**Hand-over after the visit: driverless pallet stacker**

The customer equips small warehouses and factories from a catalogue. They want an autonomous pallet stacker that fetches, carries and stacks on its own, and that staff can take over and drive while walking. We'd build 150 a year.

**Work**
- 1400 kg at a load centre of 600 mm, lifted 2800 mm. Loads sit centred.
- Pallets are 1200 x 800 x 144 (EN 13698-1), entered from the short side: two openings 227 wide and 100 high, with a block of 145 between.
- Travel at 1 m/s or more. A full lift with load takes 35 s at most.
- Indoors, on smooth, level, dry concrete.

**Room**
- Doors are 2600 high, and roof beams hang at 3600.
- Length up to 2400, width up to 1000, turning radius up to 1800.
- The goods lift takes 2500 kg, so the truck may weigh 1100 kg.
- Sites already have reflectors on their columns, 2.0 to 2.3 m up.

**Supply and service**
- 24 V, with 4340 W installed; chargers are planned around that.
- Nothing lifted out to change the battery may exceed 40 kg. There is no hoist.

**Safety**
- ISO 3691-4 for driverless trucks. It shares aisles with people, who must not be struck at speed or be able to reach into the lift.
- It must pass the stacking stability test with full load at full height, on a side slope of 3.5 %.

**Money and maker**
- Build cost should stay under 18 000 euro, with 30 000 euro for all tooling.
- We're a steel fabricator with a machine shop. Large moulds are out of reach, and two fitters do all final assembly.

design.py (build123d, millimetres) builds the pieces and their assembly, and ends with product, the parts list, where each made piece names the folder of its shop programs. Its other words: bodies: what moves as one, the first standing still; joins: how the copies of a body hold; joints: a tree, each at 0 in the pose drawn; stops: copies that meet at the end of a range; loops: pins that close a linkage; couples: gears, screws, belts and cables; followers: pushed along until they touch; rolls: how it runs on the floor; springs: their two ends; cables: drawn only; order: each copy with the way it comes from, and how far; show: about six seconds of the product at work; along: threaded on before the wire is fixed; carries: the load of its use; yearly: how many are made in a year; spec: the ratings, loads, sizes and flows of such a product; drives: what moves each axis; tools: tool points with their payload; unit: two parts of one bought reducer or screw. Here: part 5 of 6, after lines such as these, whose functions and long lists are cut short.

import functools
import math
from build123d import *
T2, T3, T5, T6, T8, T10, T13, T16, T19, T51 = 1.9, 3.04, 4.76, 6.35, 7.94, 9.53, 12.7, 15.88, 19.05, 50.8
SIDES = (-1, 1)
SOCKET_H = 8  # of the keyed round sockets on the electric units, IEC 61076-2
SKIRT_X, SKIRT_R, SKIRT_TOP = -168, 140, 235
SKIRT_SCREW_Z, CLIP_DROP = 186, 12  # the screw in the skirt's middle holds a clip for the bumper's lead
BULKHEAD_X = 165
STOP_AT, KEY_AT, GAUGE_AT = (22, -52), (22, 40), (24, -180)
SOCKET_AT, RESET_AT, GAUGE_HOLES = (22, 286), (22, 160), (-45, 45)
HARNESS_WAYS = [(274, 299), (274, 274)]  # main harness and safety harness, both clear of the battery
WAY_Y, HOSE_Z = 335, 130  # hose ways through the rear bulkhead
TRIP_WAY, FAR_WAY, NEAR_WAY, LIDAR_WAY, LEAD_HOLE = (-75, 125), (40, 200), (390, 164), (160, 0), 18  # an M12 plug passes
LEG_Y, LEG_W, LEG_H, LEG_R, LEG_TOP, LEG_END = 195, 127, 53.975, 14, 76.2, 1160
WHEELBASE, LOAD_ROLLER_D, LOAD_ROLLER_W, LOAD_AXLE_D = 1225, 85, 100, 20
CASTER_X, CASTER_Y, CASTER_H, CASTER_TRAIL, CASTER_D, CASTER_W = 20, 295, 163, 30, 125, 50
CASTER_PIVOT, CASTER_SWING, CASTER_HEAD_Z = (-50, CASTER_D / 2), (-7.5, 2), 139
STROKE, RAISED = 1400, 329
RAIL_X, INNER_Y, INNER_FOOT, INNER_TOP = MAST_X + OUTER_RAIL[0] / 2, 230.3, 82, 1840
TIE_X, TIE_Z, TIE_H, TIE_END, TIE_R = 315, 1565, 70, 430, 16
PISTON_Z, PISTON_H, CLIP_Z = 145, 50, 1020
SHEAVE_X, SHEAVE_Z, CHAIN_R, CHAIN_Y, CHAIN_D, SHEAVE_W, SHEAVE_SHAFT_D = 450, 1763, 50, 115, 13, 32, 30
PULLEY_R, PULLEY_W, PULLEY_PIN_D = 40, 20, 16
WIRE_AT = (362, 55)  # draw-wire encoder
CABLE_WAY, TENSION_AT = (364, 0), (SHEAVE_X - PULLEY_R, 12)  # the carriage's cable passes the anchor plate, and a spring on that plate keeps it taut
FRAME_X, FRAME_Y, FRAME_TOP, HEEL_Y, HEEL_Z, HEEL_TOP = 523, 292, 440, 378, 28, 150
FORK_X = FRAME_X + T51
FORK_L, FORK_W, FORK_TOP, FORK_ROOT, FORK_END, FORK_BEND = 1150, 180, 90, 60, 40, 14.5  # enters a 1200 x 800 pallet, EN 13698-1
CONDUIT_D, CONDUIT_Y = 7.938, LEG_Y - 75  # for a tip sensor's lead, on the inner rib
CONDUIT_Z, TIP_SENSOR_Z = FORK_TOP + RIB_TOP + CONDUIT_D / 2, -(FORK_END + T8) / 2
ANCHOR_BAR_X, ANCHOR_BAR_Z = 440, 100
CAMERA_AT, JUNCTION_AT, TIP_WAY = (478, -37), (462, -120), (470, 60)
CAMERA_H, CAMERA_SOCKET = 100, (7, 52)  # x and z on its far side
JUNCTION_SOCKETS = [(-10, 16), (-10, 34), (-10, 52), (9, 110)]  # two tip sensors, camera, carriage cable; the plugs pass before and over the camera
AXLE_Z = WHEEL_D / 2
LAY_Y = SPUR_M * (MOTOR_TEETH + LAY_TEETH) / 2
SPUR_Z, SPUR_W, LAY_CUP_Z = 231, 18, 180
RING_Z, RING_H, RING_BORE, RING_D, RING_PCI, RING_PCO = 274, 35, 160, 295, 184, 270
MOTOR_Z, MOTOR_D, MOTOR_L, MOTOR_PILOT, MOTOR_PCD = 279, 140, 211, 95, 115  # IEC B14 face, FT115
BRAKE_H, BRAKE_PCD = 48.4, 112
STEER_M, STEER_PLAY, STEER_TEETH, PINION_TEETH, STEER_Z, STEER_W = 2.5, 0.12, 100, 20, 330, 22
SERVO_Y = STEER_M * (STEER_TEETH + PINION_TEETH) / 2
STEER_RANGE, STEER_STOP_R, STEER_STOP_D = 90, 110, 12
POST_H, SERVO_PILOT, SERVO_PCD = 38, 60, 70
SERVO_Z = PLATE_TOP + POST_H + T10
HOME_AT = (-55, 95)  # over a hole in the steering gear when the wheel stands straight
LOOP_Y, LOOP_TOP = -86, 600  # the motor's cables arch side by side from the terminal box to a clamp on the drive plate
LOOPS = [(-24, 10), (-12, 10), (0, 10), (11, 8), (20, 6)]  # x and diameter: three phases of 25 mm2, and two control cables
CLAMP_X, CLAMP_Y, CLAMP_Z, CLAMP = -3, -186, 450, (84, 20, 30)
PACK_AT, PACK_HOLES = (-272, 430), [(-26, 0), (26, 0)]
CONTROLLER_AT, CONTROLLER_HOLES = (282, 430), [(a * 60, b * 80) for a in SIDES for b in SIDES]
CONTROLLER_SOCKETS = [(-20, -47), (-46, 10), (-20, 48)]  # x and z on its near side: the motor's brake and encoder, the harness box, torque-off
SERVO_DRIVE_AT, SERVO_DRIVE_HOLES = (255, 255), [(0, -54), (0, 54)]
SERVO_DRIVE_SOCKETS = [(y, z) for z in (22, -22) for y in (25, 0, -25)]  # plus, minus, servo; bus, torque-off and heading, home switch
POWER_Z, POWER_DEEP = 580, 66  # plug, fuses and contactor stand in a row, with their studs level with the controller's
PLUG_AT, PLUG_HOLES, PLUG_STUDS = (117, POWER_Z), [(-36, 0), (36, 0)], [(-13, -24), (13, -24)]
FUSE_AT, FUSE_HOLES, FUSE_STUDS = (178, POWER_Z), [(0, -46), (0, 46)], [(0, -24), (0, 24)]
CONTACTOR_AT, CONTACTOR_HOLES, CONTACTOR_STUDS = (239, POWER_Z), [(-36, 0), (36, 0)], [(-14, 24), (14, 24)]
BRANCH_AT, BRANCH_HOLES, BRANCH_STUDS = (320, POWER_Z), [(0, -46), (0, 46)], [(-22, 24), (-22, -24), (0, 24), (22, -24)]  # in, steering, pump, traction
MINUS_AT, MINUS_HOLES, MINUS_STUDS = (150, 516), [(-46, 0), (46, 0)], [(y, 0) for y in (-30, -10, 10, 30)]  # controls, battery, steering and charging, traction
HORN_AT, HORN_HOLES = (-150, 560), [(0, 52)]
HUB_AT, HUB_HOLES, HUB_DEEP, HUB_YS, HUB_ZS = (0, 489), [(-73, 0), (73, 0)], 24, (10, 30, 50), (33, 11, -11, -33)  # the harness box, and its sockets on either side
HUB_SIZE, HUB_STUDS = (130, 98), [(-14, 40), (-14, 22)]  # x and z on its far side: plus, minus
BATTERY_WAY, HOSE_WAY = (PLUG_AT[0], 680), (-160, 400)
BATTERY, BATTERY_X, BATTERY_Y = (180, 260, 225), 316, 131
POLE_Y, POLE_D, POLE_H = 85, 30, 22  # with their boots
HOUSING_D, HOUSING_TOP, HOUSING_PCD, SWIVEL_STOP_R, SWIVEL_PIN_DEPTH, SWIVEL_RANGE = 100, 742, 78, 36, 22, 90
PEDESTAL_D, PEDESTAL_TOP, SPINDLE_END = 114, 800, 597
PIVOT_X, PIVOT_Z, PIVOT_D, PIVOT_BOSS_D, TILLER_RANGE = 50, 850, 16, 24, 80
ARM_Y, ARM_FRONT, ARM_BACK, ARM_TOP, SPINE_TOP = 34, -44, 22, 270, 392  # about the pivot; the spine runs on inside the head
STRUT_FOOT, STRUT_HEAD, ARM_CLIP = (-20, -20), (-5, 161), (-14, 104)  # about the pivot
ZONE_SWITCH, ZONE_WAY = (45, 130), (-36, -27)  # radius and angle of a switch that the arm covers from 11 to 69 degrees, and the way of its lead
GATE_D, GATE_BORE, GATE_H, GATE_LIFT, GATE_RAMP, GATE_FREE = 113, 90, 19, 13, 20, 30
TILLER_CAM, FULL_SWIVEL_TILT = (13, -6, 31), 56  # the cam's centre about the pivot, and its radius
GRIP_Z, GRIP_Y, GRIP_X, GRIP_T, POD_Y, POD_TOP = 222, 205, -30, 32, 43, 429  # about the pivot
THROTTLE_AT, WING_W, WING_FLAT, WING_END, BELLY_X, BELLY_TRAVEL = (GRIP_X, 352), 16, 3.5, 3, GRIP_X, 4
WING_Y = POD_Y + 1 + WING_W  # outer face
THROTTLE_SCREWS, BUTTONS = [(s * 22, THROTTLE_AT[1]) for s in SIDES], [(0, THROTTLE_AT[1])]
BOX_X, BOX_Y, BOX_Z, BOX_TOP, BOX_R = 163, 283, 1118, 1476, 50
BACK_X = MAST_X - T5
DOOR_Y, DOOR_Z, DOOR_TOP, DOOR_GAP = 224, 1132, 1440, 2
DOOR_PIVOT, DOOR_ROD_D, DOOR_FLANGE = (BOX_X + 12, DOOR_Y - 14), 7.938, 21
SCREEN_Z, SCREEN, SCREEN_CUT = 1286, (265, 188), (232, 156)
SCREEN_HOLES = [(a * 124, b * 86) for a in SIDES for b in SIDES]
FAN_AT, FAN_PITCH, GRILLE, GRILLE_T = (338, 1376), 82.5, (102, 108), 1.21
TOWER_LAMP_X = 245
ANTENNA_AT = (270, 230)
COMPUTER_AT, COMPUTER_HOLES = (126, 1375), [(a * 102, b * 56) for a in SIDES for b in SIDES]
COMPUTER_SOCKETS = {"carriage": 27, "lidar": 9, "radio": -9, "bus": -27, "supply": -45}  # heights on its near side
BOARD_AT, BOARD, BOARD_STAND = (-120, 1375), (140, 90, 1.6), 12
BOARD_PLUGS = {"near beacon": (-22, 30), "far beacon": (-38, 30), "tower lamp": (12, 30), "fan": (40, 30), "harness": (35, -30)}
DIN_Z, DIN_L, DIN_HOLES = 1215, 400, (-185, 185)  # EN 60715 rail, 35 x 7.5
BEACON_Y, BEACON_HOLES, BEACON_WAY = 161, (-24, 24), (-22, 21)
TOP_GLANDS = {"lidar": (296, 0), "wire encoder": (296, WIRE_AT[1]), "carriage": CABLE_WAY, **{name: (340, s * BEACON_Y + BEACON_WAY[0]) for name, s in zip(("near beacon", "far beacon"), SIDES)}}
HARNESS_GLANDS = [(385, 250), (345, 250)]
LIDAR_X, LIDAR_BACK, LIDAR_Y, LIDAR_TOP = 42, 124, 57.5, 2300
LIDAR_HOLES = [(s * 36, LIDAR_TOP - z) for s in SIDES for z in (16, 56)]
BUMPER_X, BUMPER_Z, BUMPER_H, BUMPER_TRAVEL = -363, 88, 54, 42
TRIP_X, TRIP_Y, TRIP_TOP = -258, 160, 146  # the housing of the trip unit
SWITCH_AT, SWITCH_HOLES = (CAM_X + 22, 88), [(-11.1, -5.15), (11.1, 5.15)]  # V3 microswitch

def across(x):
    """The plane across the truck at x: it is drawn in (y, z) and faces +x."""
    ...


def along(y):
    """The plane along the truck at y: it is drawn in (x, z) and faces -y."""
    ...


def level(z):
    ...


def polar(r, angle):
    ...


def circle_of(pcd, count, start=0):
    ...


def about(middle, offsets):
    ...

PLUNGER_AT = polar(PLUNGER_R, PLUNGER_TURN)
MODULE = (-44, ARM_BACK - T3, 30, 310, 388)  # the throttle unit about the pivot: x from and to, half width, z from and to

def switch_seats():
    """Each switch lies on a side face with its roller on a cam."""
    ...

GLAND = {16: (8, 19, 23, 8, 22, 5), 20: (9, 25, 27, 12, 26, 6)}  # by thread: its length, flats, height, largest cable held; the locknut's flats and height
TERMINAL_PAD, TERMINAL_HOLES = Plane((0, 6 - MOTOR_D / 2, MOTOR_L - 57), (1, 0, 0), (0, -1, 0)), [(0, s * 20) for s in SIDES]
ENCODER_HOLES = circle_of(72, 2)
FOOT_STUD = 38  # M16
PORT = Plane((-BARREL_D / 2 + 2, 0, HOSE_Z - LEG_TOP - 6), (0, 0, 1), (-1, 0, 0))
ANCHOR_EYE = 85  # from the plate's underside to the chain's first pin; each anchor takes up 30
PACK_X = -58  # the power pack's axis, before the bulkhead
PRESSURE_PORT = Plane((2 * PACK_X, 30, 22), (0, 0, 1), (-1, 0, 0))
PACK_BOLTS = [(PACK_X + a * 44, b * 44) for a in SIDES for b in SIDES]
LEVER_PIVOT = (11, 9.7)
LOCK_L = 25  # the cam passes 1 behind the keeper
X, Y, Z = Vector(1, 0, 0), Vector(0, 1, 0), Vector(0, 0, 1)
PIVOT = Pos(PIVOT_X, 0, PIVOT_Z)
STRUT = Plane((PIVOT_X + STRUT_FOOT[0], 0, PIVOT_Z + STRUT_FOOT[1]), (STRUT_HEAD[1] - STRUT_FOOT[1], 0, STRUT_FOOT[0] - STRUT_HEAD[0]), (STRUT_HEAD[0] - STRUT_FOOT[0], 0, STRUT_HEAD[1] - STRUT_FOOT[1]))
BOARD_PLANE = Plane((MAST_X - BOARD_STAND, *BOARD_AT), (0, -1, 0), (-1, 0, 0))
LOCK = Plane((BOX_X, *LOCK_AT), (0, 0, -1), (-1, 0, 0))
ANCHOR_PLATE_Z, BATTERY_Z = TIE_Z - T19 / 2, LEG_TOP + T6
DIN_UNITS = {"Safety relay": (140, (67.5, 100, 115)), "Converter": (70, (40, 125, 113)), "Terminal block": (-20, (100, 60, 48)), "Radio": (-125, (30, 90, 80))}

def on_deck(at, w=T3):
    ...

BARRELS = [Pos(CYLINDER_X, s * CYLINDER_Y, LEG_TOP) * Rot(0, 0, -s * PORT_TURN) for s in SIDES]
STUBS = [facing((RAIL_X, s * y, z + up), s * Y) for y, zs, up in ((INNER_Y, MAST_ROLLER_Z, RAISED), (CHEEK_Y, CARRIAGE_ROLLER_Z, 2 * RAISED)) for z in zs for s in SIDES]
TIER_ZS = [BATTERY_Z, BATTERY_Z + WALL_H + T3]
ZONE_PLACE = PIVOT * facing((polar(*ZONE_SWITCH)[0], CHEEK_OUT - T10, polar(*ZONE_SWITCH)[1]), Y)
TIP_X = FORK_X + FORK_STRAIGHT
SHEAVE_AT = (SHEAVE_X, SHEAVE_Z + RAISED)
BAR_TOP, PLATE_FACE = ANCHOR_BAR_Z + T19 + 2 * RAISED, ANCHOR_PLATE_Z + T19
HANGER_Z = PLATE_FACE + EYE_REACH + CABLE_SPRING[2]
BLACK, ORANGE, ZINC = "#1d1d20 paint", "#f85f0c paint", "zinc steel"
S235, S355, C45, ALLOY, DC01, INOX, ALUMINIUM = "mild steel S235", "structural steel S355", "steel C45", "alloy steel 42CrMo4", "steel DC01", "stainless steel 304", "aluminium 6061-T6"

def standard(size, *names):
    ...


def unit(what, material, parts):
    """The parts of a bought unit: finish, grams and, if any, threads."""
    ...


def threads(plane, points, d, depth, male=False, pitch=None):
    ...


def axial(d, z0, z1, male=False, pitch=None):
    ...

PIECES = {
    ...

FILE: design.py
    **unit("linear ball bush 16 x 24 x 30, sealed, 890 N", "bearing steel", {"Rod bush": ("steel", 28)}),
    **unit("flanged composite bush 16 x 18 x 17, flange 24", "steel", {"Pivot bush": ("grey steel", 8)}),
    **unit("wrapped composite bush 30 x 34 x 30", "steel", {"Sheave bush": ("grey steel", 45)}),
    **unit("radial shaft seal 40 x 62 x 7, NBR", "rubber NBR", {"Axle seal": ("black rubber", 22)}),
    **unit("radial shaft seal 20 x 35 x 7, NBR", "rubber NBR", {"Motor seal": ("black rubber", 9)}),
    **unit("screw plug DIN 908 M10 x 1", "steel", {"Oil plug": (ZINC, 6, axial(10, 0, -8, True, 1))}),
    **unit("gearbox breather valve M8 x 1 with sealing ring, opens at 0.1 bar", "brass", {"Breather valve": ("brass", 9, axial(8, 0, -8, True, 1))}),
    **unit("flat sealing ring DIN 7603 10 x 14 x 1, copper, for M10", "copper, annealed", {"Plug washer": ("copper", 0.64)}),
    **unit("ribbed tube plug 25.4", "HDPE", {"Tube plug": ("black plastic", 4)}),
    **unit("rubber grommet 20 x 15, panel 3", "rubber", {"Lid grommet": ("black rubber", 2)}),
    **unit("slit rubber grommet 18 x 9, panel 6", "rubber", {"Lead grommet": ("black rubber", 2.5)}),
    **unit("rubber grommet 10 x 5, panel 10", "rubber", {"Cheek grommet": ("black rubber", 1)}),
    **unit("P-clip for a cable of 4, hole 6.6", "PA6", {"Lead clip": ("black plastic", 1)}),
    **unit("row clamp for five cables, three of 10, one of 8 and one of 6", "PP", {"Cable clamp": ("black plastic", 35)}),
    **unit("clamp DIN 3015-1, group 1a, for a cable of 6", "PP", {"Carriage clamp": ("black plastic", 22)}),
    **unit("hanger with an eye, for a cable of 6", "PA6", {"Cable hanger": ("black plastic", 9)}),
    **unit("spring anchor M6 with eye", "steel", {"Spring anchor": (ZINC, 7, axial(6, 0, -8, True))}),
    **unit("rubber grommet 44 x 36, panel 10", "rubber", {"Bulkhead grommet": ("black rubber", 10)}),
    **unit("snap-in cord grip for a cable of 6, hole 4.8, panel 3", "PA6", {"Cord grip": ("black plastic", 1)}),
    **unit("ribbed cable bush 18 x 13 x 9", "PA6", {"Cable bush": ("black plastic", 1.5)}),
    **unit("nylon cable gland M16 x 1.5 with locknut, for cables of 4.5 to 8", "PA6", {"Top gland": ("black plastic", 7, axial(16, 0, 1 - GLAND[16][0], True, 1.5)), "Top gland nut": ("black plastic", 1.3, axial(16, 0, GLAND[16][5], False, 1.5))}),
    **unit("nylon cable gland M20 x 1.5 with locknut, for cables of 7 to 12", "PA6", {"Harness gland": ("black plastic", 13, axial(20, 0, 1 - GLAND[20][0], True, 1.5)), "Harness gland nut": ("black plastic", 2, axial(20, 0, GLAND[20][5], False, 1.5))}),
    **unit("heavy-duty Vulkollan load roller 85 x 100, ball bearings, bore 20, 1100 kg rolling and 1600 standing", "polyurethane on steel", {"Load roller": ("#2a2a2c plastic", 1650), "Load roller bearing": ("steel", 350)}),
    **unit("spring-loaded swivel castor, top plate 110 x 135, 125 x 50 polyurethane, 500 kg; 900 N as fitted, 50 N/mm, travel 13", "steel",
           {"Caster plate": (ZINC, 1000), "Caster fork": (BLACK, 950), "Caster arm": (BLACK, 620), "Caster spring": (BLACK, 95), "Caster wheel": ("#25272d plastic", 1500)}),
    **unit("polyurethane drive wheel 210 x 70, five holes on 76, 900 kg", "polyurethane on cast iron", {"Drive wheel": ("#2a2a2c plastic", 5200)}),
    **unit("lapped spiral bevel reducer set 7 : 45, module 2.8", "case-hardening steel 16MnCr5", {"Bevel pinion": ("steel", 230), "Crown wheel": ("steel", 1450)}),
    **unit("AC traction motor 24 V 1.5 kW, 2800 rpm, 5.1 N m", "steel", {"Traction motor": ("#303236 paint", 14600, threads(level(0), circle_of(MOTOR_PCD, 4, 45), 8, 16), threads(level(MOTOR_L), circle_of(BRAKE_PCD, 3, 90), 6, -16), threads(TERMINAL_PAD, TERMINAL_HOLES, 5, -12)), "Traction rotor": ("steel", 740)}),
    **unit("motor terminal box, three studs M8", "PA6", {"Terminal box": ("black plastic", 130)}),
    **unit("spring-applied brake 16 N m with hand release, 24 V, bore 20, 128 x 48.4", S235, {"Brake body": (ZINC, 2344, threads(level(BRAKE_H), ENCODER_HOLES, 4, -10)), "Brake disc": ("black linings", 255)}),
    **unit("magnetic safety speed encoder 5 V, 1024 pulses, two separate outputs", "aluminium", {"Speed encoder": ("black plastic", 90)}),
    **unit("servo motor 24 V 400 W with absolute safety encoder and planetary reducer 40 : 1", "steel", {"Steering servo": ("#303236 paint", 4000, threads(level(0), circle_of(SERVO_PCD, 4, 45), 5, 14)), "Servo shaft": ("steel", 230)}),
    **unit("inductive switch M12, 24 V", "brass", {"Home switch": ("nickel", 25, axial(12, 0, 44, True, 1))}), **standard("ISO4035 M12x1", "Home switch nut", "Tip sensor nut", "Brake-zone switch nut"),
    **unit("inductive safety switch M12, flush, two channels, 24 V", "brass", {"Brake-zone switch": ("nickel", 20, axial(12, 0, 29, True, 1))}),
    **unit("photoelectric sensor M12, 24 V, with test input", "brass", {"Tip sensor": ("nickel", 25, axial(12, 0, 44, True, 1))}),
    **unit("single-acting hydraulic cylinder 40/35 x 1400, 180 bar", "steel", {"Cylinder barrel": (BLACK, 11000, threads(PORT, [(0, 0)], 13.16, -14, False, 1.337), axial(16, -FOOT_STUD, -12, True)), "Cylinder rod": ("chrome", 12800, axial(12, INNER_TOP - PISTON_Z, INNER_TOP - PISTON_Z - 26))}),
    **unit("hose burst valve G1/4, 20 l/min", "steel", {"Burst valve": (ZINC, 35, axial(13.16, 0, -11, True, 1.337))}),
    "Hose clip": {"bought": "worm-drive hose clip 40 to 60, band 9 x 0.8", "material": INOX, "finish": "stainless steel", "grams": 22, "flexible": True},
    **unit("leaf chain anchor bolt M16 for BL534", ALLOY, {"Chain anchor": ("blackened steel", 170, axial(16, -20, ANCHOR_EYE - 20, True))}),
    **unit("draw-wire safety encoder 2000 mm, 24 V, two channels", "aluminium", {"Wire encoder": (BLACK, 450), "Wire end": ("steel", 9, axial(6, 0, 10, True))}),
    **unit("pallet camera 24 V 6 W", "aluminium", {"Pallet camera": ("#d9d5d2 paint", 520, threads(level(0), [(0, s * 14) for s in SIDES], 6, 16))}),
    **unit("sensor junction box 24 V, four M12 sockets", "aluminium", {"Junction box": (BLACK, 380, threads(level(0), [(0, s * 14) for s in SIDES], 6, 16))}),
    **unit("hydraulic power pack 24 V 2.2 kW, 7.5 l/min at 145 bar, 5 litres, with relief, check and proportional lowering valves, the last with a sprung hand release, and a relay with mirror contact", "aluminium", {"Pump block": ("aluminium", 3600, threads(across(0), PACK_HOLES, 10, -16), threads(PRESSURE_PORT, [(0, 0)], 13.16, -13, False, 1.337)), "Pump motor": (BLACK, 8200), "Oil tank": ("white plastic", 4700, threads(level(-35), PACK_BOLTS, 6, -18))}),
    **unit("AC traction controller 24 V 200 A, with interlock input and two-channel torque-off, CANopen", "aluminium", {"Traction controller": ("black plastic", 1700)}),
    **unit("servo drive 24 V 50 A, with two-channel torque-off and encoder output, CANopen", "aluminium", {"Steering drive": (BLACK, 450)}),
    **unit("pressure sensor G1/4, 250 bar, 24 V, CANopen", INOX, {"Pressure sensor": ("stainless steel", 70, axial(13.16, 0, -11, True, 1.337))}),
    **unit("main contactor 24 V 400 A, with mirror contact", "steel", {"Main contactor": ("#c9b98a plastic", 850)}),
    **unit("insulated busbar 400 A, four studs M8", "PA6", {"Minus bar": ("black plastic", 190)}),
    **unit("fuse 250 A in its holder", "bakelite", {"Main fuse": ("black plastic", 170)}),
    **unit("fuse block with three fuses, 125 A for traction, 150 A for the pump and 35 A for steering", "bakelite", {"Branch fuses": ("black plastic", 330)}),
    **unit("fuse holder with two fuses, 15 A for the controls and 30 A for charging", "PA6", {"Small fuses": ("black plastic", 45)}),
    **unit("harness box 24 V with terminals, two supply studs and 24 sockets for angled M12 plugs", "PA6", {"Harness box": ("grey plastic", 540)}),
    **unit("charging socket with cap, 22 mm, 24 V 30 A", "PA6", {"Charging socket": ("black plastic", 35, axial(22, 0, -13, True, 1.5))}),
    **unit("battery connector 350 A", "PC", {"Battery plug": ("grey plastic", 430)}),
    **unit("disc horn 24 V 1.5 A", "steel", {"Horn": (ZINC, 220)}),
    **unit("sealed lead-acid traction block 6 V 200 Ah, 260 x 180 x 270, with a handle on top and terminal boots", "lead", {"Battery": ("dark grey plastic", 32000)}),
    **unit("mushroom emergency stop switch, 22 mm, latching, two NC contacts 24 V 6 A", "PA6", {"Stop button": ("black plastic", 42, axial(22, 0, -13, True, 1.5)), "Stop button head": ("red plastic", 14)}),
    **unit("key selector switch, off, manual and automatic, 22 mm, 24 V 16 A", "PA6", {"Key switch": ("black plastic", 60, axial(22, 0, -13, True, 1.5))}),
    **unit("reset push button, 22 mm, two NO contacts 24 V 6 A", "PA6", {"Reset button": ("#1d4f9c plastic", 35, axial(22, 0, -13, True, 1.5))}),
    **unit("panel nut M22 x 1.5", "PA6", {"Panel nut": ("grey plastic", 4, axial(22, 0, 6, False, 1.5))}),
    **unit("battery gauge 24 V", "ABS", {"Battery gauge": ("#aeb4bd plastic", 50)}),
    **unit("safety laser scanner 24 V 4 W, 270 degrees, switched fields, fixed lead with M12 plug", "aluminium", {"Scanner base": ("#1d3552 paint", 190, threads(level(0), [(s * 20, 0) for s in SIDES], 4, 8)), "Scanner window": ("#121222 plastic", 60)}),
    **unit("roller limit switch 28 x 16 x 10, 24 V 5 A", "PBT-GF30", {"Trip switch": ("black plastic", 7), "Trip lever": ("stainless steel", 0.8)}),
    **unit("hollow-shaft magnetic angle sensor 5 V", "aluminium", {"Tiller angle sensor": ("black plastic", 85)}),
    **unit("gas spring with eyes 6/15, stroke 60, length 185, 300 N, damped over its stroke", "steel", {"Gas spring tube": ("black paint", 55), "Gas spring rod": ("chrome", 27)}),
    **unit("tiller throttle unit 24 V with horn button and belly switch, CANopen", "PA6", {"Throttle unit": ("grey plastic", 190, threads(across(MODULE[1]), THROTTLE_SCREWS, 4, -9)), "Throttle shaft": ("steel", 66, *(threads(along(s * (WING_Y - WING_END)), [(0, 0)], 4, s * 10) for s in SIDES))}),
    **unit("navigation computer 24 V 30 W, fanless", "aluminium", {"Navigation computer": (BLACK, 1500)}),
    **unit("top-hat rail 35 x 7.5 x 400", "steel", {"DIN rail": (ZINC, 130)}),
    **unit("configurable two-channel safety relay 24 V with reset, muting, contact monitoring and a motion monitor for three encoders, CANopen, rail clip", "PA6", {"Safety relay": ("yellow plastic", 560)}),
    **unit("isolated converter 24 V to 24 V 240 W, rail clip", "aluminium", {"Converter": ("aluminium", 700)}),
    **unit("fused terminal block 24 V, 16 ways, rail clip", "PA6", {"Terminal block": ("grey plastic", 190)}),
    **unit("wireless LAN client 24 V 4 W, rail clip", "ABS", {"Radio": ("dark grey plastic", 210)}),
    **unit("puck antenna 2.4 and 5 GHz, 22 mm", "ABS", {"Antenna": ("black plastic", 40, axial(22, 0, -14, True, 1.5))}),
    **unit("touch screen 10 inch, 24 V 8 W", "ABS", {"Screen": ("black plastic", 950, threads(across(0), SCREEN_HOLES, 4, -6)), "Screen glass": ("#a79cb0 plastic", 70)}),
    **unit("cam lock 19 x 25, cam 35", "zinc", {"Lock barrel": ("chrome", 26, axial(19, 0, -LOCK_L, True, 1)), "Lock nut": (ZINC, 4, axial(19, 0, 3, False, 1)), "Lock cam": ("chrome", 30)}),
    **unit("enclosure fan 92 mm, 24 V 2.4 W", "PBT-GF30", {"Fan": ("black plastic", 100)}),
    **unit("LED signal tower 24 V 3 W", "PC", {"Tower lamp": ("#19b24a plastic", 170, axial(22, 0, -14, True, 1.5))}),
    **unit("LED flashing beacon 24 V 4 W", "PC", {"Beacon base": ("black plastic", 120, threads(level(0), [(v, 0) for v in BEACON_HOLES], 5, 12), axial(80, 34, 42, True, 2)), "Beacon lens": ("#9c1219 plastic", 130, axial(80, 34, 43, False, 2))}),
    **unit("navigation lidar 24 V 36 W, 360 degrees", "aluminium", {"Lidar housing": ("#dcdad0 paint", 1500, threads(across(LIDAR_BACK), LIDAR_HOLES, 6, -12)), "Lidar optics": ("#1b1a24 plastic", 750), "Lidar guard": ("#c9c9c4 paint", 150)}),
}


def c(name, *numbers):
    """Copies of a piece by their numbers; the first, if none is given."""
    return [f"{name}-{k}" for k in numbers or (1,)]


def n(name, count):
    return c(name, *range(1, count + 1))


def one(*names):
    return [f"{name}-1" for name in names]


def joined(how, first, *others):
    return [[first, other, how] for other in others]


def paired(how, firsts, seconds):
    return [[a, b, how] for a, b in zip(firsts, seconds)]


def hinge(name, on, moves, at, axis, **more):
    return {"name": name, "type": "hinge", "on": on, "moves": moves, "at": list(at), "axis": list(axis), **more}


def slide(name, on, moves, at, axis, travel, **more):
    return {"name": name, "type": "slide", "on": on, "moves": moves, "at": list(at), "axis": list(axis), "range": travel, **more}


def put(copies, way=None, travel=60):
    return {"put": copies, **({"from": list(way), "travel": travel} if way else {})}


def route(copies, *moves):
    """Several straight moves, from the place outward."""
    return {"put": copies, "path": [list(move) for move in moves]}


def group(name, *steps):
    return {"group": name, "steps": list(steps)}


def roller_steps(name, first):
    """Bearing, circlip and thrust pad onto four stubs, from the first: odd numbers are on the near side."""
    return [step for k in range(4) for way in [Y * (-1) ** (k + 1)] for step in
            (put(c(f"{name} race", k + 1) + c(name, k + 1), way, 40), *(put(c(piece, first + k), way, 20) for piece in ("Roller circlip", "Thrust pad")))]


def cable(d, *run, finish="black rubber"):
    """A cable round the corners of a run, bent to three diameters or more. A name in the run says which body holds the corners after it."""
    body, corners = "chassis", []
    for item in run:
        if isinstance(item, str):
            body = item
        else:
            corners.append((body, Vector(item)))
    legs = [b - a for (_, a), (_, b) in zip(corners, corners[1:])]
    through = [(*corners[0], legs[0])]
    for (body, p), before, after in zip(corners[1:], legs, legs[1:]):
        reach = 3.3 * d * math.tan(math.radians(before.get_angle(after)) / 2)
        through += [(body, p - before.normalized() * reach, before), (body, p + after.normalized() * reach, after)] if reach > 1 else [(body, p, after)]
    through.append((*corners[-1], legs[-1]))
    return {"d": d, "finish": finish, "through": [[body, [round(v, 1) for v in p], [round(v, 3) for v in way.normalized()]] for body, p, way in through]}


def over_wheel(y, r):
    """Up, over a wheel on the sheaves' axis, and down again."""
    return [["inner mast", [SHEAVE_AT[0] - polar(r, a)[0], y, SHEAVE_AT[1] + polar(r, a)[1]], [polar(1, a)[1], 0, polar(1, a)[0]]] for a in range(0, 181, 45)]


def lift_chain(y):  # leaf chain BL534 without its links
    return {"d": CHAIN_D, "finish": "blackened steel", "through": [["chassis", [SHEAVE_X - CHAIN_R, y, ANCHOR_PLATE_Z + ANCHOR_EYE + 8], [0, 0, 1]], *over_wheel(y, CHAIN_R),
                                                                   ["carriage", [SHEAVE_X + CHAIN_R, y, ANCHOR_BAR_Z + 2 * RAISED + ANCHOR_EYE + 8], [0, 0, -1]]]}


def through_gland(name, *heights):
    return [(*TOP_GLANDS[name], z) for z in heights]


def at_computer(name):
    return BACK_X - 24, COMPUTER_AT[0] - 94 - SOCKET_H, COMPUTER_AT[1] + COMPUTER_SOCKETS[name]


def carriage_cable():
    """From the terminals through the anchor plate, in a slack bow to its hanger, over the pulley, and through its clamp to the junction box."""
    (x, y), rising, falling, (u, v, z) = CABLE_WAY, SHEAVE_X - PULLEY_R, SHEAVE_X + PULLEY_R, at_junction(3)
    up = cable(6, (372, -4, TERMINALS[2]), (372, -4, 1275), (356, -34, 1305), (356, -34, 1400), (x, y, 1445), (x, y, 1592), (x, -42, 1616), (rising, -42, 1638), (rising, 0, 1662), (rising, 0, HANGER_Z + 50))
    down = cable(6, "carriage", (falling, 0, z + 70), (falling, 0, z), (u, -36, z), (u, v, z))
    return {**up, "through": up["through"] + over_wheel(0, PULLEY_R) + down["through"]}


def at_junction(k):
    return JUNCTION_AT[0] + JUNCTION_SOCKETS[k][0], JUNCTION_AT[1] + 28 + SOCKET_H, BAR_TOP + JUNCTION_SOCKETS[k][1]


def tip_cable(s):
    """Through the conduit and the beam, and up through the anchor bar to the junction box."""
    tip, low, way, (x, y, z) = FORK_TOP + TIP_SENSOR_Z + 2 * RAISED, CONDUIT_Z + 2 * RAISED, TIP_WAY[1] + 3 * s, at_junction(s > 0)
    return cable(4, "carriage", (FORK_X + FORK_L - 51, s * LEG_Y, tip), (TIP_X + 20, s * LEG_Y, tip), (TIP_X - 50, s * CONDUIT_Y, low), (FRAME_X - 10, s * CONDUIT_Y, low), (FRAME_X - 10, way, low),
                 (TIP_WAY[0], way, low), (TIP_WAY[0], way, z), (x, 20, z), (x, y, z))


def motor_cable(k, *feed):
    """Along the bulkhead and up through the clamp; from there it arches free to the terminal box.
    The arch is 330 long, and spans 100 with the wheel straight and 230 at the most at full lock."""
    (x, d), r = LOOPS[k], (LOOP_Y - CLAMP_Y) / 2
    run = cable(d, *feed, (x, CLAMP_Y, feed[-1][2]), (x, CLAMP_Y, LOOP_TOP - r))
    run["through"] += [["chassis", [x, CLAMP_Y + r, LOOP_TOP], [0, 1, 0]], *(["drive unit", [x, LOOP_Y, z], [0, 0, -1]] for z in (LOOP_TOP - r, TERMINAL_TOP))]
    return run


def phase(k):
    """One of three cores, which run one above the other from the controller's studs."""
    y, up = CONTROLLER_AT[0] - 22 * k, 13 * k
    return motor_cable(k, (89, y, 475), (80, y, 404 + up), (80, 188, 404 + up), (150, 105, 345 + up), (150, -160, 345 + up))


def stud(at, studs, k):
    """Where a lug lies on a stud of a unit in the power row."""
    return BULKHEAD_X - POWER_DEEP - 10, at[0] + studs[k][0], at[1] + studs[k][1]


def at_controller(k):
    x, z = CONTROLLER_SOCKETS[k]
    return BULKHEAD_X + x, CONTROLLER_AT[0] - 68 - SOCKET_H, CONTROLLER_AT[1] + z


def to_drive(k, x):
    """The last two corners of a lead that ends in a socket of the steering drive."""
    return [(u, *about(SERVO_DRIVE_AT, SERVO_DRIVE_SOCKETS)[k]) for u in (x, BULKHEAD_X - 44 - SOCKET_H)]


def to_hub(s, row, column, *heights):
    """The last corners of a lead that comes from side s, up or down from the heights, to a socket of the harness box."""
    x, lane, y, z = 104 + 6 * column, s * (78 + 7 * row), s * HUB_YS[column], HUB_AT[1] + HUB_ZS[row]
    return [*((x, lane, height) for height in (*heights, z)), (x, y, z), (BULKHEAD_X - HUB_DEEP - SOCKET_H, y, z)]


def hub_stud(k):
    x, z = HUB_STUDS[k]
    return BULKHEAD_X + x, HUB_SIZE[0] / 2 + 12, HUB_AT[1] + z


def harness(k, *inside):
    """From the back of the harness box, round the battery, through the lid and up into the control box."""
    y, z, way, at = 7 - 14 * k, 640 + 14 * k, HARNESS_WAYS[k], HARNESS_GLANDS[k]
    return cable(12, (BULKHEAD_X - 3, y, HUB_AT[1]), (212, y, HUB_AT[1]), (212, y, z), (212, way[1], z), on_deck(way, -50).position, on_deck(way, 40).position, (398, way[1], 1010 - 50 * k), (*at, 1075 - 25 * k), *inside)


def pole(tier, y, x=BATTERY_X - POLE_D / 2):
    """A point level with a terminal of the battery."""
    return x, y, TIER_ZS[tier] + BATTERY[2] + POLE_H / 2


def under_console(at):
    return on_deck(at, T3 - 44).position


def hose(s, z):
    """From an outlet of the pump block, behind the bulkhead and along the battery to a burst valve."""
    y, gap, tip = HOSE_WAY[0] + 7 * s, BULKHEAD_X + T10 + 25, (BARRELS[s > 0] * PORT.location * Pos(0, 0, 26)).position
    return cable(12, (BULKHEAD_X + PACK_X - 30, PACK_AT[0] + 64, z), (BULKHEAD_X + PACK_X - 30, y, z), (140, y, HOSE_WAY[1]), (gap, y, HOSE_WAY[1]), (gap, y, 200), (gap, s * (WAY_Y + 3), 200), (300, s * (WAY_Y + 3), tip.Z), (380, s * (WAY_Y + 11), tip.Z), tip)


def to_board(plug):
    """The last two corners of a cable that ends in a plug of the IO board."""
    return [BOARD_PLANE.from_local_coords((*BOARD_PLUGS[plug], w)) for w in (50, BOARD[2])]


RED = "red rubber"
TERMINALS, TERMINAL_TOP = (402, -20, DIN_Z + 30), MOTOR_Z + TERMINAL_PAD.origin.Z + 27.5
RELAY_Y, RELAY_TOP = DIN_UNITS["Safety relay"][0], DIN_Z + 50
END_POLE, LINK_POLE = BATTERY_Y + POLE_Y, BATTERY_Y - POLE_Y - POLE_D / 2
MINUS_Y, PLUS_Y, PLUG_TOP, CLIPPED_Z = BATTERY_WAY[0] - 7.5, BATTERY_WAY[0] + 7.5, POWER_Z + 40, SKIRT_SCREW_Z - CLIP_DROP
ZONE_END = (ZONE_PLACE * Pos(0, 0, 35)).position

# Supply rails
#   24 V traction, 240 A rated and 390 A for seconds: four 6 V blocks in series, 350 A plug, 250 A main fuse, 400 A contactor, branch fuses; 50 mm2. The plug's minus goes to the pump motor and to the minus bar.
#     125 A fuse: traction controller (80 A, 200 A for seconds), 50 mm2. 150 A fuse: the pump's relay (130 A), 50 mm2. 35 A fuse: steering drive (21 A, 50 A for seconds), 6 mm2. Both drives return to the minus bar.
#   24 V control, 8 A: from the main fuse through the 15 A fuse to a stud of the harness box, through the key (a T-coded socket, 12 A) and back, and up the main harness to the terminal block; 2.5 mm2.
#     It feeds safety relay, IO board, scanners, sensors and the converter, and returns by the box's other stud to the minus bar. The charging socket has two cores of 6 mm2, to the 30 A fuse and the minus bar.
#   24 V isolated, 10 A: the converter feeds only computer, screen, radio, lidar and camera, 3.5 A in all; the computer's CAN port is isolated.
#   5 V, 0.3 A: the regulator on the IO board; the traction controller gives 5 V to the tiller's angle sensor and to one half of the speed encoder, the safety relay to the other.
# Loads and inputs. Every control lead under the hood ends in the harness box, whose terminals join it to the main harness, to the safety harness, which ends on the safety relay, and to the traction controller's lead.
#   Traction motor: traction controller, three cores of 25 mm2. Brake (1.3 A) and speed encoder: terminal box, and on by the cable of 8 to the controller and by the cable of 6 to the safety relay.
#   Steering servo with its encoder, and the home switch: steering drive. Pump motor: its relay. Brake and pump relay have their plus from the safety relay and their minus from the controller, so either drops them.
#   Lowering valve (1 A; its plus comes from the safety relay) and horn (1.5 A): outputs of the IO board, by the main harness. Beacons, tower lamp and fan: outputs of the IO board.
#   Throttle unit, battery gauge, pressure sensor and safety relay: CAN bus. The pressure shows an overload, and forks that have landed, before the chains go slack.
#   Camera and tip sensors: junction box and carriage cable to the terminal block, and on to the computer and the safety relay. Lidar, screen and radio: computer.
# Safety relay
#   Inputs: stop button, bumper switches, scanners, tip sensors, brake-zone switch, key and reset button; the mirror contacts of contactor and pump relay;
#     speed from the speed encoder, heading from the steering drive's encoder output, and lift height from the wire encoder.
#   Outputs: the contactor's coil; torque-off of traction controller and steering drive, by a lead to each; brake, pump relay and lowering valve; the scanners' choice of field; on CAN, the height and the speed allowed.
#   Stop button, bumper or overspeed drop every output: each motor is then cut twice, and brake and valve close. Only the reset button restarts it, and only if both mirror contacts have shown open.
#   Speed allowed: 1.2 m/s with the forks under 300, 0.3 m/s above, 0.15 m/s above 1800. Forks first in automatic it is 0.3 m/s with the horn sounding, and a tip sensor stops the truck.
#   Automatic: the relay picks the scanners' fields by speed and heading. At 1.2 m/s they reach 800 past the bumper, and the truck stops in 600; near anything it creeps at 0.15 m/s,
#     from which it stops in 30 of the 36 that the bumper has left. Pulling the tiller down stops it.
#   Manual: the scanners are muted. The brake-zone switch works the controller's interlock, and by its second channel the traction's torque-off and the brake: off its zone only driving stops,
#     and starts again by itself; contactor and steering stay on. Pump relay and lowering valve are cut as long as the key is on manual. With the reset button held, the truck creeps off a pressed bumper, forks first.
# Each lead is drawn as one round cable, without its cores, plugs, lugs and ties
CABLES = [
    *(lift_chain(s * CHAIN_Y) for s in SIDES),
    {"d": 1, "finish": "stainless steel", "through": [["chassis", [*WIRE_AT, PLATE_FACE + 68], [0, 0, 1]], ["inner mast", [*WIRE_AT, INNER_TOP + RAISED - 12], [0, 0, 1]]]},
    hose(-1, PACK_AT[1] - 14), hose(1, PACK_AT[1] + 12),
    # Power
    *(cable(13, *(pole(tier, s * LINK_POLE, BATTERY_X) for s in SIDES)) for tier in (0, 1)),
    cable(13, pole(0, END_POLE), pole(0, END_POLE, 192), pole(1, END_POLE, 192), pole(1, END_POLE)),
    cable(13, pole(0, -END_POLE), pole(0, -END_POLE, 214), *((x, y, BATTERY_WAY[1]) for x, y in ((214, -END_POLE), (214, MINUS_Y), (112, MINUS_Y))), (112, MINUS_Y, PLUG_TOP)),
    cable(13, (BATTERY_X, -END_POLE, TIER_ZS[1] + BATTERY[2] + POLE_H), *((x, y, BATTERY_WAY[1]) for x, y in ((BATTERY_X, -END_POLE), (230, -100), (230, PLUS_Y), (112, PLUS_Y))), (112, PLUS_Y, PLUG_TOP), finish=RED),
    cable(13, stud(PLUG_AT, PLUG_STUDS, 1), stud(FUSE_AT, FUSE_STUDS, 0), finish=RED),
    cable(13, stud(FUSE_AT, FUSE_STUDS, 1), stud(CONTACTOR_AT, CONTACTOR_STUDS, 0), finish=RED),
    cable(13, stud(CONTACTOR_AT, CONTACTOR_STUDS, 1), stud(BRANCH_AT, BRANCH_STUDS, 0), finish=RED),
    cable(13, stud(BRANCH_AT, BRANCH_STUDS, 3), (89, 326, 475), finish=RED),
    cable(13, stud(PLUG_AT, PLUG_STUDS, 0), stud(MINUS_AT, MINUS_STUDS, 1)),
    cable(13, stud(MINUS_AT, MINUS_STUDS, 3), (86, 275, MINUS_AT[1]), (89, 304, 475)),
    cable(13, stud(BRANCH_AT, BRANCH_STUDS, 2), (82, 320, 680), (82, -200, 680), (42, -283, 680), (42, -283, 620), finish=RED),
    cable(13, stud(PLUG_AT, PLUG_STUDS, 0), (66, 104, 590), (66, 104, 680), (66, -190, 680), (30, -261, 680), (30, -261, 620)),
    *(phase(k) for k in range(3)),
    motor_cable(3, at_controller(0), (145, 160, 383), (155, 120, 383), (152, -150, 383)),
    motor_cable(4, *reversed(to_hub(-1, 3, 1)), (110, -99, 392), (90, -140, 392), (60, CLAMP_Y, 392)),
    cable(4, "drive unit", (-17, -61.7, 515), (-21, -76, 515), (-21, -76, TERMINAL_TOP)),
    cable(5, "drive unit", (-12, -26.4, 552), (-32, -71, 552), (-32, -71, TERMINAL_TOP)),
    cable(6, stud(BRANCH_AT, BRANCH_STUDS, 1), (56, 298, 556), (56, 280, 480), *to_drive(0, 56), finish=RED),
    cable(6, stud(MINUS_AT, MINUS_STUDS, 2), (60, 175, 496), (60, 255, 470), *to_drive(1, 60)),
    cable(8, (0, SERVO_Y, SERVO_Z + 225 + SOCKET_H), (0, SERVO_Y, 640), (40, 235, 640), *to_drive(2, 40)),
    cable(5, (108, FUSE_AT[0], POWER_Z + 38), (108, FUSE_AT[0], 648), (112, 197, 672), (141, 197, 672), finish=RED),
    cable(5, under_console(SOCKET_AT) - 3 * Y, (134, SOCKET_AT[1] - 3, 655), (105, 245, 655), (105, 207, 692), (141, 207, 692), finish=RED),
    cable(5, under_console(SOCKET_AT) + 3 * Y, (133, SOCKET_AT[1] + 3, 642), (70, 270, 642), (70, 160, 642), (70, 160, 530), stud(MINUS_AT, MINUS_STUDS, 2)),
    cable(5, (150, 191, 675), (150, 170, 675), (150, 150, 640), (*hub_stud(0)[:2], 640), hub_stud(0), finish=RED),
    cable(5, hub_stud(1), (hub_stud(1)[0], 103, 511), (89, 103, 511), stud(MINUS_AT, MINUS_STUDS, 0)),
    # Under the hood
    cable(4, (*HOME_AT, STEER_Z + STEER_W + 51.5), (*HOME_AT, 430), (HOME_AT[0], 235, 430), *to_drive(5, 30)),
    cable(5, (BULKHEAD_X - POWER_DEEP - SOCKET_H, CONTROLLER_AT[0], 380), (70, CONTROLLER_AT[0], 380), (70, 310, 330), (70, 310, 265), *to_drive(3, 70)),
    cable(5, under_console(STOP_AT), (134, STOP_AT[1], 668), *to_hub(-1, 0, 1, 668)),
    cable(6, under_console(KEY_AT), (134, KEY_AT[1], 660), (104, -30, 660), *to_hub(-1, 0, 0, 660)),
    cable(4, on_deck(GAUGE_AT, T3 - 32).position, (138, GAUGE_AT[1], 676), (116, -110, 676), *to_hub(-1, 0, 2, 676)),
    cable(4, (136, HORN_AT[0], 602), (136, HORN_AT[0], 630), *to_hub(-1, 1, 2, 630)),
    cable(4, (19, -256, 580), (0, -256, 580), (0, -225, 635), (95, -180, 635), *to_hub(-1, 1, 1, 635)),
    cable(4, (25, -294, 448), (25, -294, 500), (25, -225, 500), (100, -190, 500), *to_hub(-1, 1, 0)),
    cable(4, (BULKHEAD_X + 2 * PACK_X - 36 - SOCKET_H, -242, 452), (-14, -242, 452), (-14, -242, 478), (40, -212, 478), (100, -190, 478), *to_hub(-1, 2, 0)),
    cable(5, (450, -400, NEAR_WAY[1]), (NEAR_WAY[0], -400, NEAR_WAY[1]), (NEAR_WAY[0], -345, NEAR_WAY[1]), (216, -345, 250), (216, -180, 270), (216, HOSE_WAY[0], 413), (155, HOSE_WAY[0], 413), (135, -150, 460), (110, -130, 478), *to_hub(-1, 2, 1)),
    cable(6, "tiller", *((PIVOT_X + ARM_CLIP[0], ARM_Y - T3 - 6, PIVOT_Z + z) for z in (MODULE[3], ARM_CLIP[1] - 28)), "tiller post", (-2, 0, 850), (-2, 0, 700), "chassis", (-2, 0, 576), *to_hub(1, 0, 0, 576)),
    cable(4, "tiller post", ZONE_END, ZONE_END + 15 * Y, *((PIVOT_X + ZONE_WAY[0], y, PIVOT_Z + ZONE_WAY[1]) for y in (ZONE_END.Y + 15, 24)), (3.5, 1.5, PIVOT_Z + ZONE_WAY[1]), (3.5, 1.5, 700), "chassis", (3.5, 1.5, 584), *to_hub(1, 0, 1, 584)),
    cable(4, (22, 17.3, 623), *to_hub(1, 0, 2, 623)),
    cable(4, under_console(RESET_AT), (140, RESET_AT[1], 650), (140, 85, 650), *to_hub(1, 1, 0, 650)),
    cable(4, (116, CONTACTOR_AT[0], POWER_Z - 42), (116, CONTACTOR_AT[0], 520), (116, 212, 520), (116, 194, 500), *to_hub(1, 1, 2)),
    cable(6, at_controller(1), (119, 175, 440), (104, 130, 478), *to_hub(1, 2, 0)),
    cable(5, at_controller(2), (145, 175, 478), (116, 135, 478), *to_hub(1, 2, 2)),
    cable(5, *reversed(to_drive(4, 84)), (84, 242, 262), (84, 242, 310), (108, 203, 350), (110, 188, 478), *to_hub(1, 2, 1)),

    cable(4, (SWITCH_AT[0] + 21.9, 85, BUMPER_Z), (-188, 85, BUMPER_Z), (-188, -85, BUMPER_Z), (SWITCH_AT[0] + 21.9, -85, BUMPER_Z)),
    cable(4, (SWITCH_AT[0] + 21.9, -91, BUMPER_Z), (-193, -91, BUMPER_Z), (-193, *TRIP_WAY), (-150, *TRIP_WAY), (-150, TRIP_WAY[0], 150), *((SKIRT_X + T6 + 3.5, y, CLIPPED_Z) for y in (-40, 100)),
          (-130, 150, 215), (-95, 150, 215), (-95, 300, 215), (100, 203, 215), (122, 203, 270), (122, 203, 345), (122, 170, 420), (110, 135, 456), *to_hub(1, 3, 1)),
    cable(5, (-65, 400, 165), (-40, 400, 165), (FAR_WAY[0], 400, FAR_WAY[1]), (FAR_WAY[0], 300, FAR_WAY[1]), (135, 201, 200), (135, 201, 345), (130, 180, 400), (128, 140, 456), *to_hub(1, 3, 2)),
    # Up the mast
    harness(0, (*HARNESS_GLANDS[0], 1293), (402, 170, 1293), (402, -20, 1293), TERMINALS),
    harness(1, (*HARNESS_GLANDS[1], 1308), (HARNESS_GLANDS[1][0], RELAY_Y + 15, 1308), (HARNESS_GLANDS[1][0], RELAY_Y + 15, RELAY_TOP)),
    carriage_cable(), tip_cable(-1), tip_cable(1),
    cable(5, "carriage", *((CAMERA_AT[0] + CAMERA_SOCKET[0], y, BAR_TOP + CAMERA_SOCKET[1]) for y in (CAMERA_AT[1] + 24 + SOCKET_H, 62)), (at_junction(2)[0], 62, at_junction(2)[2]), at_junction(2)),
    cable(8, at_computer("lidar"), (BACK_X - 24, -8, 1384), *through_gland("lidar", 1384, 1660), (245, 0, 1770), (245, 0, 1850), (160, 0, 2040), (160, 0, LIDAR_TOP - 36), (LIDAR_BACK + SOCKET_H, 0, LIDAR_TOP - 36)),
    *(cable(5, (TIE_X, TOP_GLANDS[name][1], TIE_Z - BEACON_WAY[1]), *through_gland(name, TIE_Z - BEACON_WAY[1], 1446), *to_board(name)) for name in ("near beacon", "far beacon")),
    cable(5, (WIRE_AT[0] - 24 - SOCKET_H, WIRE_AT[1], 1614.5), *through_gland("wire encoder", 1614.5, 1350), (315, RELAY_Y - 15, 1300), (315, RELAY_Y - 15, RELAY_TOP)),
    # In the box
    cable(5, (TOWER_LAMP_X, 0, BOX_TOP - 14), (TOWER_LAMP_X, 0, 1430), *to_board("tower lamp")),
    cable(3, (FAN_AT[0], -268, FAN_AT[1] - 46), (FAN_AT[0], -268, 1310), (FAN_AT[0], -220, 1310), *to_board("fan")),
    cable(6, *reversed(to_board("harness")), (385, -60, 1290), (385, -60, TERMINALS[2])),
    cable(6, at_computer("supply"), (BACK_X - 24, -14, 1330), (340, -14, 1330), (340, 70, 1330), (340, 70, DIN_Z + 62.5)),
    cable(5, at_computer("carriage"), (BACK_X - 24, -24, 1402), (371, -24, 1378), (371, -24, TERMINALS[2])),
    cable(6, "door", (BOX_X + 38 + SOCKET_H, 80, SCREEN_Z), (235, 80, SCREEN_Z), (235, 170, SCREEN_Z), "chassis", (280, 190, 1300), (330, 264, 1350), (BACK_X - 24, 264, 1350), (BACK_X - 24, COMPUTER_AT[0] + 94 + SOCKET_H, 1350)),
    cable(5, at_computer("bus"), (BACK_X - 24, -26, 1348), (BACK_X - 24, -26, TERMINALS[2])),
    cable(5, at_computer("radio"), (BACK_X - 24, -40, 1366), (358, -70, 1335), (BACK_X - 45, -125, 1295), (BACK_X - 45, -125, DIN_Z + 45 + SOCKET_H)),
    cable(4, (*ANTENNA_AT, BOX_TOP - 14), (*ANTENNA_AT, 1400), (BACK_X - 68, -125, 1300), (BACK_X - 68, -125, DIN_Z + 45 + SOCKET_H)),
    cable(5, (380, 50, DIN_Z), (380, 30, DIN_Z)),
    cable(6, (345, RELAY_Y, DIN_Z - 50), (345, RELAY_Y, 1142), (385, 10, 1142), (385, 10, DIN_Z - 30)),
    cable(5, (375, -125, DIN_Z - 45), (375, -125, 1148), (385, -50, 1148), (385, -50, DIN_Z - 30)),
]

INNER_RAILS, CHEEKS = n("Inner rail", 2), one("Clevis cheek", "Switch cheek")
BODIES = {
    "chassis": one("Skirt"),
    "drive unit": one("Gear case", "Axle seal", "Inner axle cup", "Outer axle cup", "Case cover", "Cover O-ring", "Inner axle shim", "Outer axle shim", "Lower lay shim", "Upper lay shim", "Lower lay cup", "Upper lay cup", "Case lid", "Motor seal", "Breather valve", "Traction motor", "Brake body", "Speed encoder", "Slewing inner ring", "Steering gear", "Steering stop pin", "Terminal box")
    + n("Oil plug", 2) + n("Plug washer", 2) + n("Terminal box screw", 2) + n("Case dowel", 2) + n("Cover screw", 6) + n("Case screw", 8) + n("Motor screw", 4) + n("Brake screw", 3) + n("Encoder screw", 2) + n("Gear screw", 6) + n("Through screw", 6),
    "wheel": one("Inner axle cone", "Wheel axle", "Crown wheel", "Axle circlip", "Outer axle cone", "Drive wheel") + n("Axle key", 2) + n("Wheel screw", 5),
    "layshaft": one("Lower lay cone", "Bevel pinion", "Lay key", "Lay gear", "Lay circlip", "Lay support ring", "Upper lay cone"),
    "rotor": one("Traction rotor", "Motor key", "Motor pinion", "Motor circlip", "Brake key", "Brake disc"),
    "servo shaft": one("Servo shaft", "Servo key", "Steering pinion", "Servo circlip"),
    "inner mast": n("Cylinder rod", 2) + INNER_RAILS + one("Mast foot tie", "Head plate", "Head band", "Pulley pin", "Wire end") + n("Head gusset", 2) + n("Sheave shaft", 2) + n("Pulley cheek", 2) + n("Pulley circlip", 2) + n("Keeper pin", 2) + n("Rod screw", 2)
    + [copy for name in ("Sheave hanger", "Sheave circlip", "Shaft screw", "Roller stub", "Mast roller race", "Roller circlip", "Thrust pad") for copy in n(name, 4)],
    "carriage": one("Carriage beam", "Carriage frame", "Anchor bar", "Pallet camera", "Junction box", "Cable post", "Carriage clamp") + n("Carriage clamp screw", 2) + n("Heel plate", 2) + n("Carriage cheek", 2) + n("Fork", 2) + n("Fork rib", 4) + n("Fork conduit", 2) + n("Fork tip", 2) + n("Fork nose", 2) + n("Tip sensor", 2) + n("Tip sensor nut", 2) + n("Camera screw", 4) + c("Chain anchor", 3, 4) + c("Anchor nut", 3, 4, 7, 8)
    + c("Cable bush", 3, 4) + n("Carriage roller race", 4) + [copy for name in ("Roller stub", "Roller circlip", "Thrust pad") for copy in c(name, 5, 6, 7, 8)],
    **{f"{name.lower()} {k}": c(name, k) for name in ("Mast roller", "Carriage roller") for k in range(1, 5)},
    **{f"sheave {k}": c("Sheave", k) + c("Sheave bush", k) for k in (1, 2)},
    "cable pulley": one("Cable pulley"),
    **{f"{name.lower()} {k}": c(name, k) for name in ("Load roller", "Caster arm", "Caster wheel", "Trip lever") for k in (1, 2)},
    **{f"caster fork {k}": c("Caster fork", k) + c("Caster spring", 2 * k - 1, 2 * k) for k in (1, 2)},
    "bumper": one("Bumper strip", "Bumper web") + n("Rod socket", 2) + n("Bumper rod", 2) + n("Bumper cam", 2) + n("Cross pin", 4),
    "tiller post": one("Tiller spindle", "Spindle circlip", "Clevis base", "Pivot pin", "Strut foot pin", "Brake-zone switch", "Brake-zone switch nut", "Cheek grommet", "Spindle collar", "Collar screw", "Spring anchor")
    + n("Spindle inner ring", 2) + c("Swivel pin", 3) + c("Cable bush", 2) + CHEEKS + n("Strut lug", 2) + n("Tiller stop pin", 4) + n("Clevis screw", 4) + n("Pivot circlip", 2),
    "tiller": one("Tiller arm", "Arm front", "Cord grip", "Pivot boss", "Tiller cam", "Strut head pin", "Head front", "Head back", "Throttle unit", "Belly spring") + n("Pivot bush", 2) + n("Head screw", 4) + n("Arm nut", 2) + n("Arm screw", 2) + n("Throttle screw", 2),
    "plunger": one("Swivel plunger"), "gas spring tube": one("Gas spring tube"), "gas spring rod": one("Gas spring rod"), "belly button": one("Belly button"), "throttle": one("Throttle shaft") + n("Throttle wing", 2) + n("Wing screw", 2),
    "door": one("Box door", "Screen", "Screen glass", "Lock barrel", "Lock nut") + n("Screen screw", 4), "lock": one("Lock cam"),
}

# Welds are MAG: full-penetration at the roller stubs and the forks' roots, fillets elsewhere; those of the box, the tiller arm and the bumper are TIG. The bumper's sockets are welded in a jig; the rod guides are tightened last, on the rods.
# The anchor plate keeps the outer rails from twisting: it is welded across their front flanges with fillets of 12, above and below.
# Screws and nuts in metal are set with thread locker. The case lid lies on flange sealant, and the screws that pass through it are sealed.
JOINS = [
    *paired("weld", n("Leg", 2), n("Leg cap", 2)),
    *(j for k in (1, 2) for cheek in c("Leg cheek", 2 * k - 1, 2 * k) for j in joined("weld", cheek, *c("Leg cap", k), *c("Leg nose", k))),
    *joined("weld", "Front bulkhead-1", *n("Leg", 2), *n("Side plate", 2), *n("Drive cheek", 2), *n("Caster deck", 2), *n("Deck rail", 2), "Battery floor-1"),
    *joined("weld", "Rear bulkhead-1", *n("Leg", 2), *n("Side plate", 2), *n("Outer rail", 2), *n("Foot plate", 2), *n("Deck rail", 2), *n("Mast guard strip", 2), "Battery floor-1"),
    *joined("weld", "Battery floor-1", *n("Battery stop", 4), *n("Battery wall", 2), *n("Leg", 2), *n("Side plate", 2)), ["Front bulkhead-1", "Battery stop-5", "weld"],
    *paired("weld", n("Foot plate", 2) * 3, n("Leg", 2) + n("Outer rail", 2) + n("Side plate", 2)),
    *paired("weld", n("Caster deck", 2), n("Drive cheek", 2)),
    *joined("weld", "Skirt-1", *n("Side plate", 2), *n("Caster deck", 2), *n("Drive cheek", 2), *n("Hood tab", 4), "Trip housing-1", "Switch shelf-1"),
    *joined("weld", "Switch shelf-1", "Trip housing-1", *n("Trip post", 2)),
    *joined("weld", "Mast tie-1", *n("Outer rail", 2), "Anchor plate-1"), *joined("weld", "Anchor plate-1", *n("Outer rail", 2)),
    *paired("weld", n("Cylinder sleeve", 2), n("Outer rail", 2)),
    *paired("weld", n("Bar bracket", 4) * 2, c("Side plate", 1, 1, 2, 2) + c("Side bar", 1, 1, 2, 2)),
    *paired("press", n("Tube plug", 4), c("Side bar", 1, 1, 2, 2)),
    *paired("press", n("Rod bush", 4), n("Rod guide", 4)), *paired("press", n("Cross pin", 4), n("Rod socket", 2) + n("Bumper cam", 2)),
    *paired("press", n("Cable bush", 4), one("Anchor plate", "Clevis base", "Anchor bar", "Anchor bar")),
    *joined("weld", "Bumper strip-1", *n("Rod socket", 2), "Bumper web-1"),
    *joined("press", "Gear case-1", *n("Case dowel", 2), *one("Axle seal", "Inner axle cup", "Lower lay cup")),
    *joined("press", "Case lid-1", *one("Motor seal", "Upper lay cup")), ["Case cover-1", "Outer axle cup-1", "press"],
    *joined("press", "Wheel axle-1", *one("Inner axle cone", "Outer axle cone"), *n("Axle key", 2)),
    *joined("press", "Bevel pinion-1", *one("Lower lay cone", "Upper lay cone", "Lay key")),
    *joined("press", "Traction rotor-1", *one("Motor key", "Brake key")), ["Servo shaft-1", "Servo key-1", "press"], ["Steering gear-1", "Steering stop pin-1", "press"],
    *paired("snap", n("Load axle circlip", 4) + n("Roller circlip", 8), c("Load axle", 1, 1, 2, 2) + n("Roller stub", 8)), *paired("snap", n("Sheave circlip", 4), c("Sheave shaft", 1, 1, 2, 2)), *joined("snap", "Pulley pin-1", *n("Pulley circlip", 2)), *joined("snap", "Pivot pin-1", *n("Pivot circlip", 2)),
    *paired("snap", one("Lay circlip", "Motor circlip", "Servo circlip", "Axle circlip", "Spindle circlip"), one("Bevel pinion", "Traction rotor", "Servo shaft", "Wheel axle", "Tiller spindle")),
    *paired("clamp", n("Hose clip", 2), n("Cylinder barrel", 2)),
    *joined("weld", "Mast foot tie-1", *INNER_RAILS),
    *joined("weld", "Head plate-1", *INNER_RAILS, *n("Sheave hanger", 4), *n("Pulley cheek", 2), *n("Head gusset", 2), "Head band-1"),
    *joined("press", "Pulley cheek-1", *n("Keeper pin", 2)),
    *paired("weld", n("Head gusset", 2) * 2, INNER_RAILS + n("Sheave hanger", 2)),
    *paired("weld", n("Roller stub", 8), INNER_RAILS * 2 + n("Carriage cheek", 2) * 2),
    *paired("press", n("Roller stub", 8) * 2, n("Mast roller race", 4) + n("Carriage roller race", 4) + n("Thrust pad", 8)),
    *paired("press", n("Sheave", 2), n("Sheave bush", 2)),
    *joined("weld", "Carriage beam-1", *n("Carriage cheek", 2), *n("Fork", 2), *n("Fork rib", 4), *n("Heel plate", 2), "Carriage frame-1", "Anchor bar-1"), ["Anchor bar-1", "Cable post-1", "weld"],
    *paired("weld", n("Carriage cheek", 2) * 2, c("Carriage frame", 1, 1) + c("Anchor bar", 1, 1)),
    *paired("weld", n("Fork rib", 4), c("Fork", 1, 1, 2, 2)), *paired("weld", n("Fork conduit", 2), c("Fork rib", 2, 3)), *paired("weld", n("Fork tip", 2) * 2, n("Fork", 2) + n("Fork nose", 2)), *paired("weld", n("Fork nose", 2), n("Fork", 2)),
    *paired("rests", n("Battery", 4), c("Battery floor", 1, 1) + c("Battery shelf", 1, 1)),
    *joined("press", "Tiller housing-1", *n("Spindle outer ring", 2), *n("Swivel pin", 2)), *joined("press", "Tiller spindle-1", *n("Spindle inner ring", 2), "Swivel pin-3"), ["Swivel gate-1", "Gate pin-1", "press"],
    *joined("weld", "Clevis base-1", *CHEEKS, *n("Strut lug", 2)),
    *paired("press", n("Tiller stop pin", 4), CHEEKS * 2), ["Strut foot pin-1", "Strut lug-1", "press"], ["Strut head pin-1", "Tiller arm-1", "press"],
    *joined("weld", "Tiller arm-1", "Arm front-1", "Pivot boss-1", "Tiller cam-1"), *joined("press", "Pivot boss-1", *n("Pivot bush", 2)), *joined("press", "Tiller arm-1", *n("Arm nut", 2)), ["Cord grip-1", "Tiller arm-1", "snap"],
    *joined("press", "Box back-1", *n("Board standoff", 6)), *joined("clamp", "DIN rail-1", *one(*DIN_UNITS)),
    *joined("weld", "Box shell-1", "Box top-1", "Box bottom-1"), ["Box bottom-1", "Door keeper-1", "weld"],
    *joined("weld", "Shelf-1", *n("Shelf brace", 2)), ["Lidar platform-1", "Lidar bracket-1", "weld"],
]

LIFT = [-RAISED, STROKE - RAISED]
DOOR_RANGE = 98
JOINTS = [
    hinge("steering", "chassis", "drive unit", (0, 0, RING_Z), Z, range=[-STEER_RANGE, STEER_RANGE]),
    hinge("servo shaft", "chassis", "servo shaft", (0, SERVO_Y, STEER_Z), Z),
    hinge("traction", "drive unit", "wheel", (0, 0, AXLE_Z), Y),
    hinge("layshaft", "drive unit", "layshaft", (0, LAY_Y, SPUR_Z), Z),
    hinge("rotor", "drive unit", "rotor", (0, 0, MOTOR_Z), Z),
    slide("lift", "chassis", "inner mast", (RAIL_X, 0, 1000), Z, LIFT),
    slide("carriage", "inner mast", "carriage", (RAIL_X, 0, 900), Z, LIFT),
    *(hinge(f"{name} {k}", on, f"{name} {k}", stub.position, Y) for name, on, stubs in (("mast roller", "inner mast", STUBS[:4]), ("carriage roller", "carriage", STUBS[4:])) for k, stub in enumerate(stubs, 1)),
    hinge("cable pulley", "inner mast", "cable pulley", (SHEAVE_AT[0], 0, SHEAVE_AT[1]), Y),
    *(joint for k, s in enumerate(SIDES, 1) for joint in (
        hinge(f"sheave {k}", "inner mast", f"sheave {k}", (SHEAVE_AT[0], s * CHAIN_Y, SHEAVE_AT[1]), Y),
        hinge(f"load roller {k}", "chassis", f"load roller {k}", (WHEELBASE, s * LEG_Y, LOAD_ROLLER_D / 2), Y),
        hinge(f"caster swivel {k}", "chassis", f"caster fork {k}", (CASTER_X, s * CASTER_Y, CASTER_H - 17), Z),
        hinge(f"caster arm {k}", f"caster fork {k}", f"caster arm {k}", (CASTER_X + CASTER_PIVOT[0], s * CASTER_Y, CASTER_PIVOT[1]), -Y, range=list(CASTER_SWING)),
        hinge(f"caster wheel {k}", f"caster arm {k}", f"caster wheel {k}", (CASTER_X + CASTER_TRAIL, s * CASTER_Y, CASTER_D / 2), Y))),
    slide("bumper", "chassis", "bumper", (TRIP_X, 0, BUMPER_Z), X, [0, BUMPER_TRAVEL]),
    *(hinge(f"trip lever {k}", "chassis", f"trip lever {k}", (seat * Pos(*LEVER_PIVOT)).position, -s * Z, range=[0, 4]) for k, (s, seat) in enumerate(zip(SIDES, switch_seats()), 1)),
    hinge("tiller swivel", "chassis", "tiller post", (0, 0, HOUSING_TOP), Z, range=[-SWIVEL_RANGE, SWIVEL_RANGE], after={"tiller": FULL_SWIVEL_TILT}),
    slide("plunger", "tiller post", "plunger", (*PLUNGER_AT, PEDESTAL_TOP), Z, [0, GATE_LIFT]),
    hinge("tiller", "tiller post", "tiller", PIVOT.position, -Y, range=[0, TILLER_RANGE], holds_by="hand"),
    hinge("gas spring eye", "tiller", "gas spring tube", (PIVOT * Pos(STRUT_HEAD[0], 0, STRUT_HEAD[1])).position, Y),
    slide("gas spring", "gas spring tube", "gas spring rod", STRUT.origin, STRUT.z_dir, [-3, 57]),
    slide("belly button", "tiller", "belly button", (PIVOT * Pos(BELLY_X, 0, POD_TOP)).position, -Z, [0, BELLY_TRAVEL]),
    hinge("throttle", "tiller", "throttle", (PIVOT * Pos(THROTTLE_AT[0], 0, THROTTLE_AT[1])).position, Y, range=[-25, 25], holds_by="hand"),
    hinge("door", "chassis", "door", (*DOOR_PIVOT, DOOR_Z), -Z, range=[0, DOOR_RANGE], after={"tiller": TILLER_RANGE, "lock": 90}),
    hinge("lock", "door", "lock", LOCK.origin, X, range=[0, 90], holds_by=["Lock barrel-1", "Lock cam-1"]),
]

ORDER = [
    # The chassis is welded and painted
    put(n("Leg", 2)), put(n("Leg cap", 2), X), put(n("Leg cheek", 4), X), put(n("Leg nose", 2), X),
    put(one("Rear bulkhead"), Z), put(n("Foot plate", 2), X), put(n("Outer rail", 2), X), put(n("Mast guard strip", 2), -X), put(one("Front bulkhead"), -X), put(one("Battery floor"), Z, 900), put(n("Battery stop", 5), Z, 900), put(n("Battery wall", 2), Z, 900),
    put(c("Side plate", 1), -Y), put(c("Side plate", 2), Y), put(n("Deck rail", 2), Z), put(n("Drive cheek", 2), -X), put(n("Caster deck", 2), -X, 350), put(one("Skirt"), -X, 300), put(n("Hood tab", 4), Z),
    put(one("Mast tie"), -X), put(one("Anchor plate"), Z, 300), put(c("Cylinder sleeve", 1), -Y), put(c("Cylinder sleeve", 2), Y),
    put(one("Switch shelf"), -X), put(n("Trip post", 2), Z), put(one("Trip housing"), -X, 100),
    put(n("Bar bracket", 2), -Y), put(c("Bar bracket", 3, 4), Y), put(c("Side bar", 1), -Y), put(c("Side bar", 2), Y),
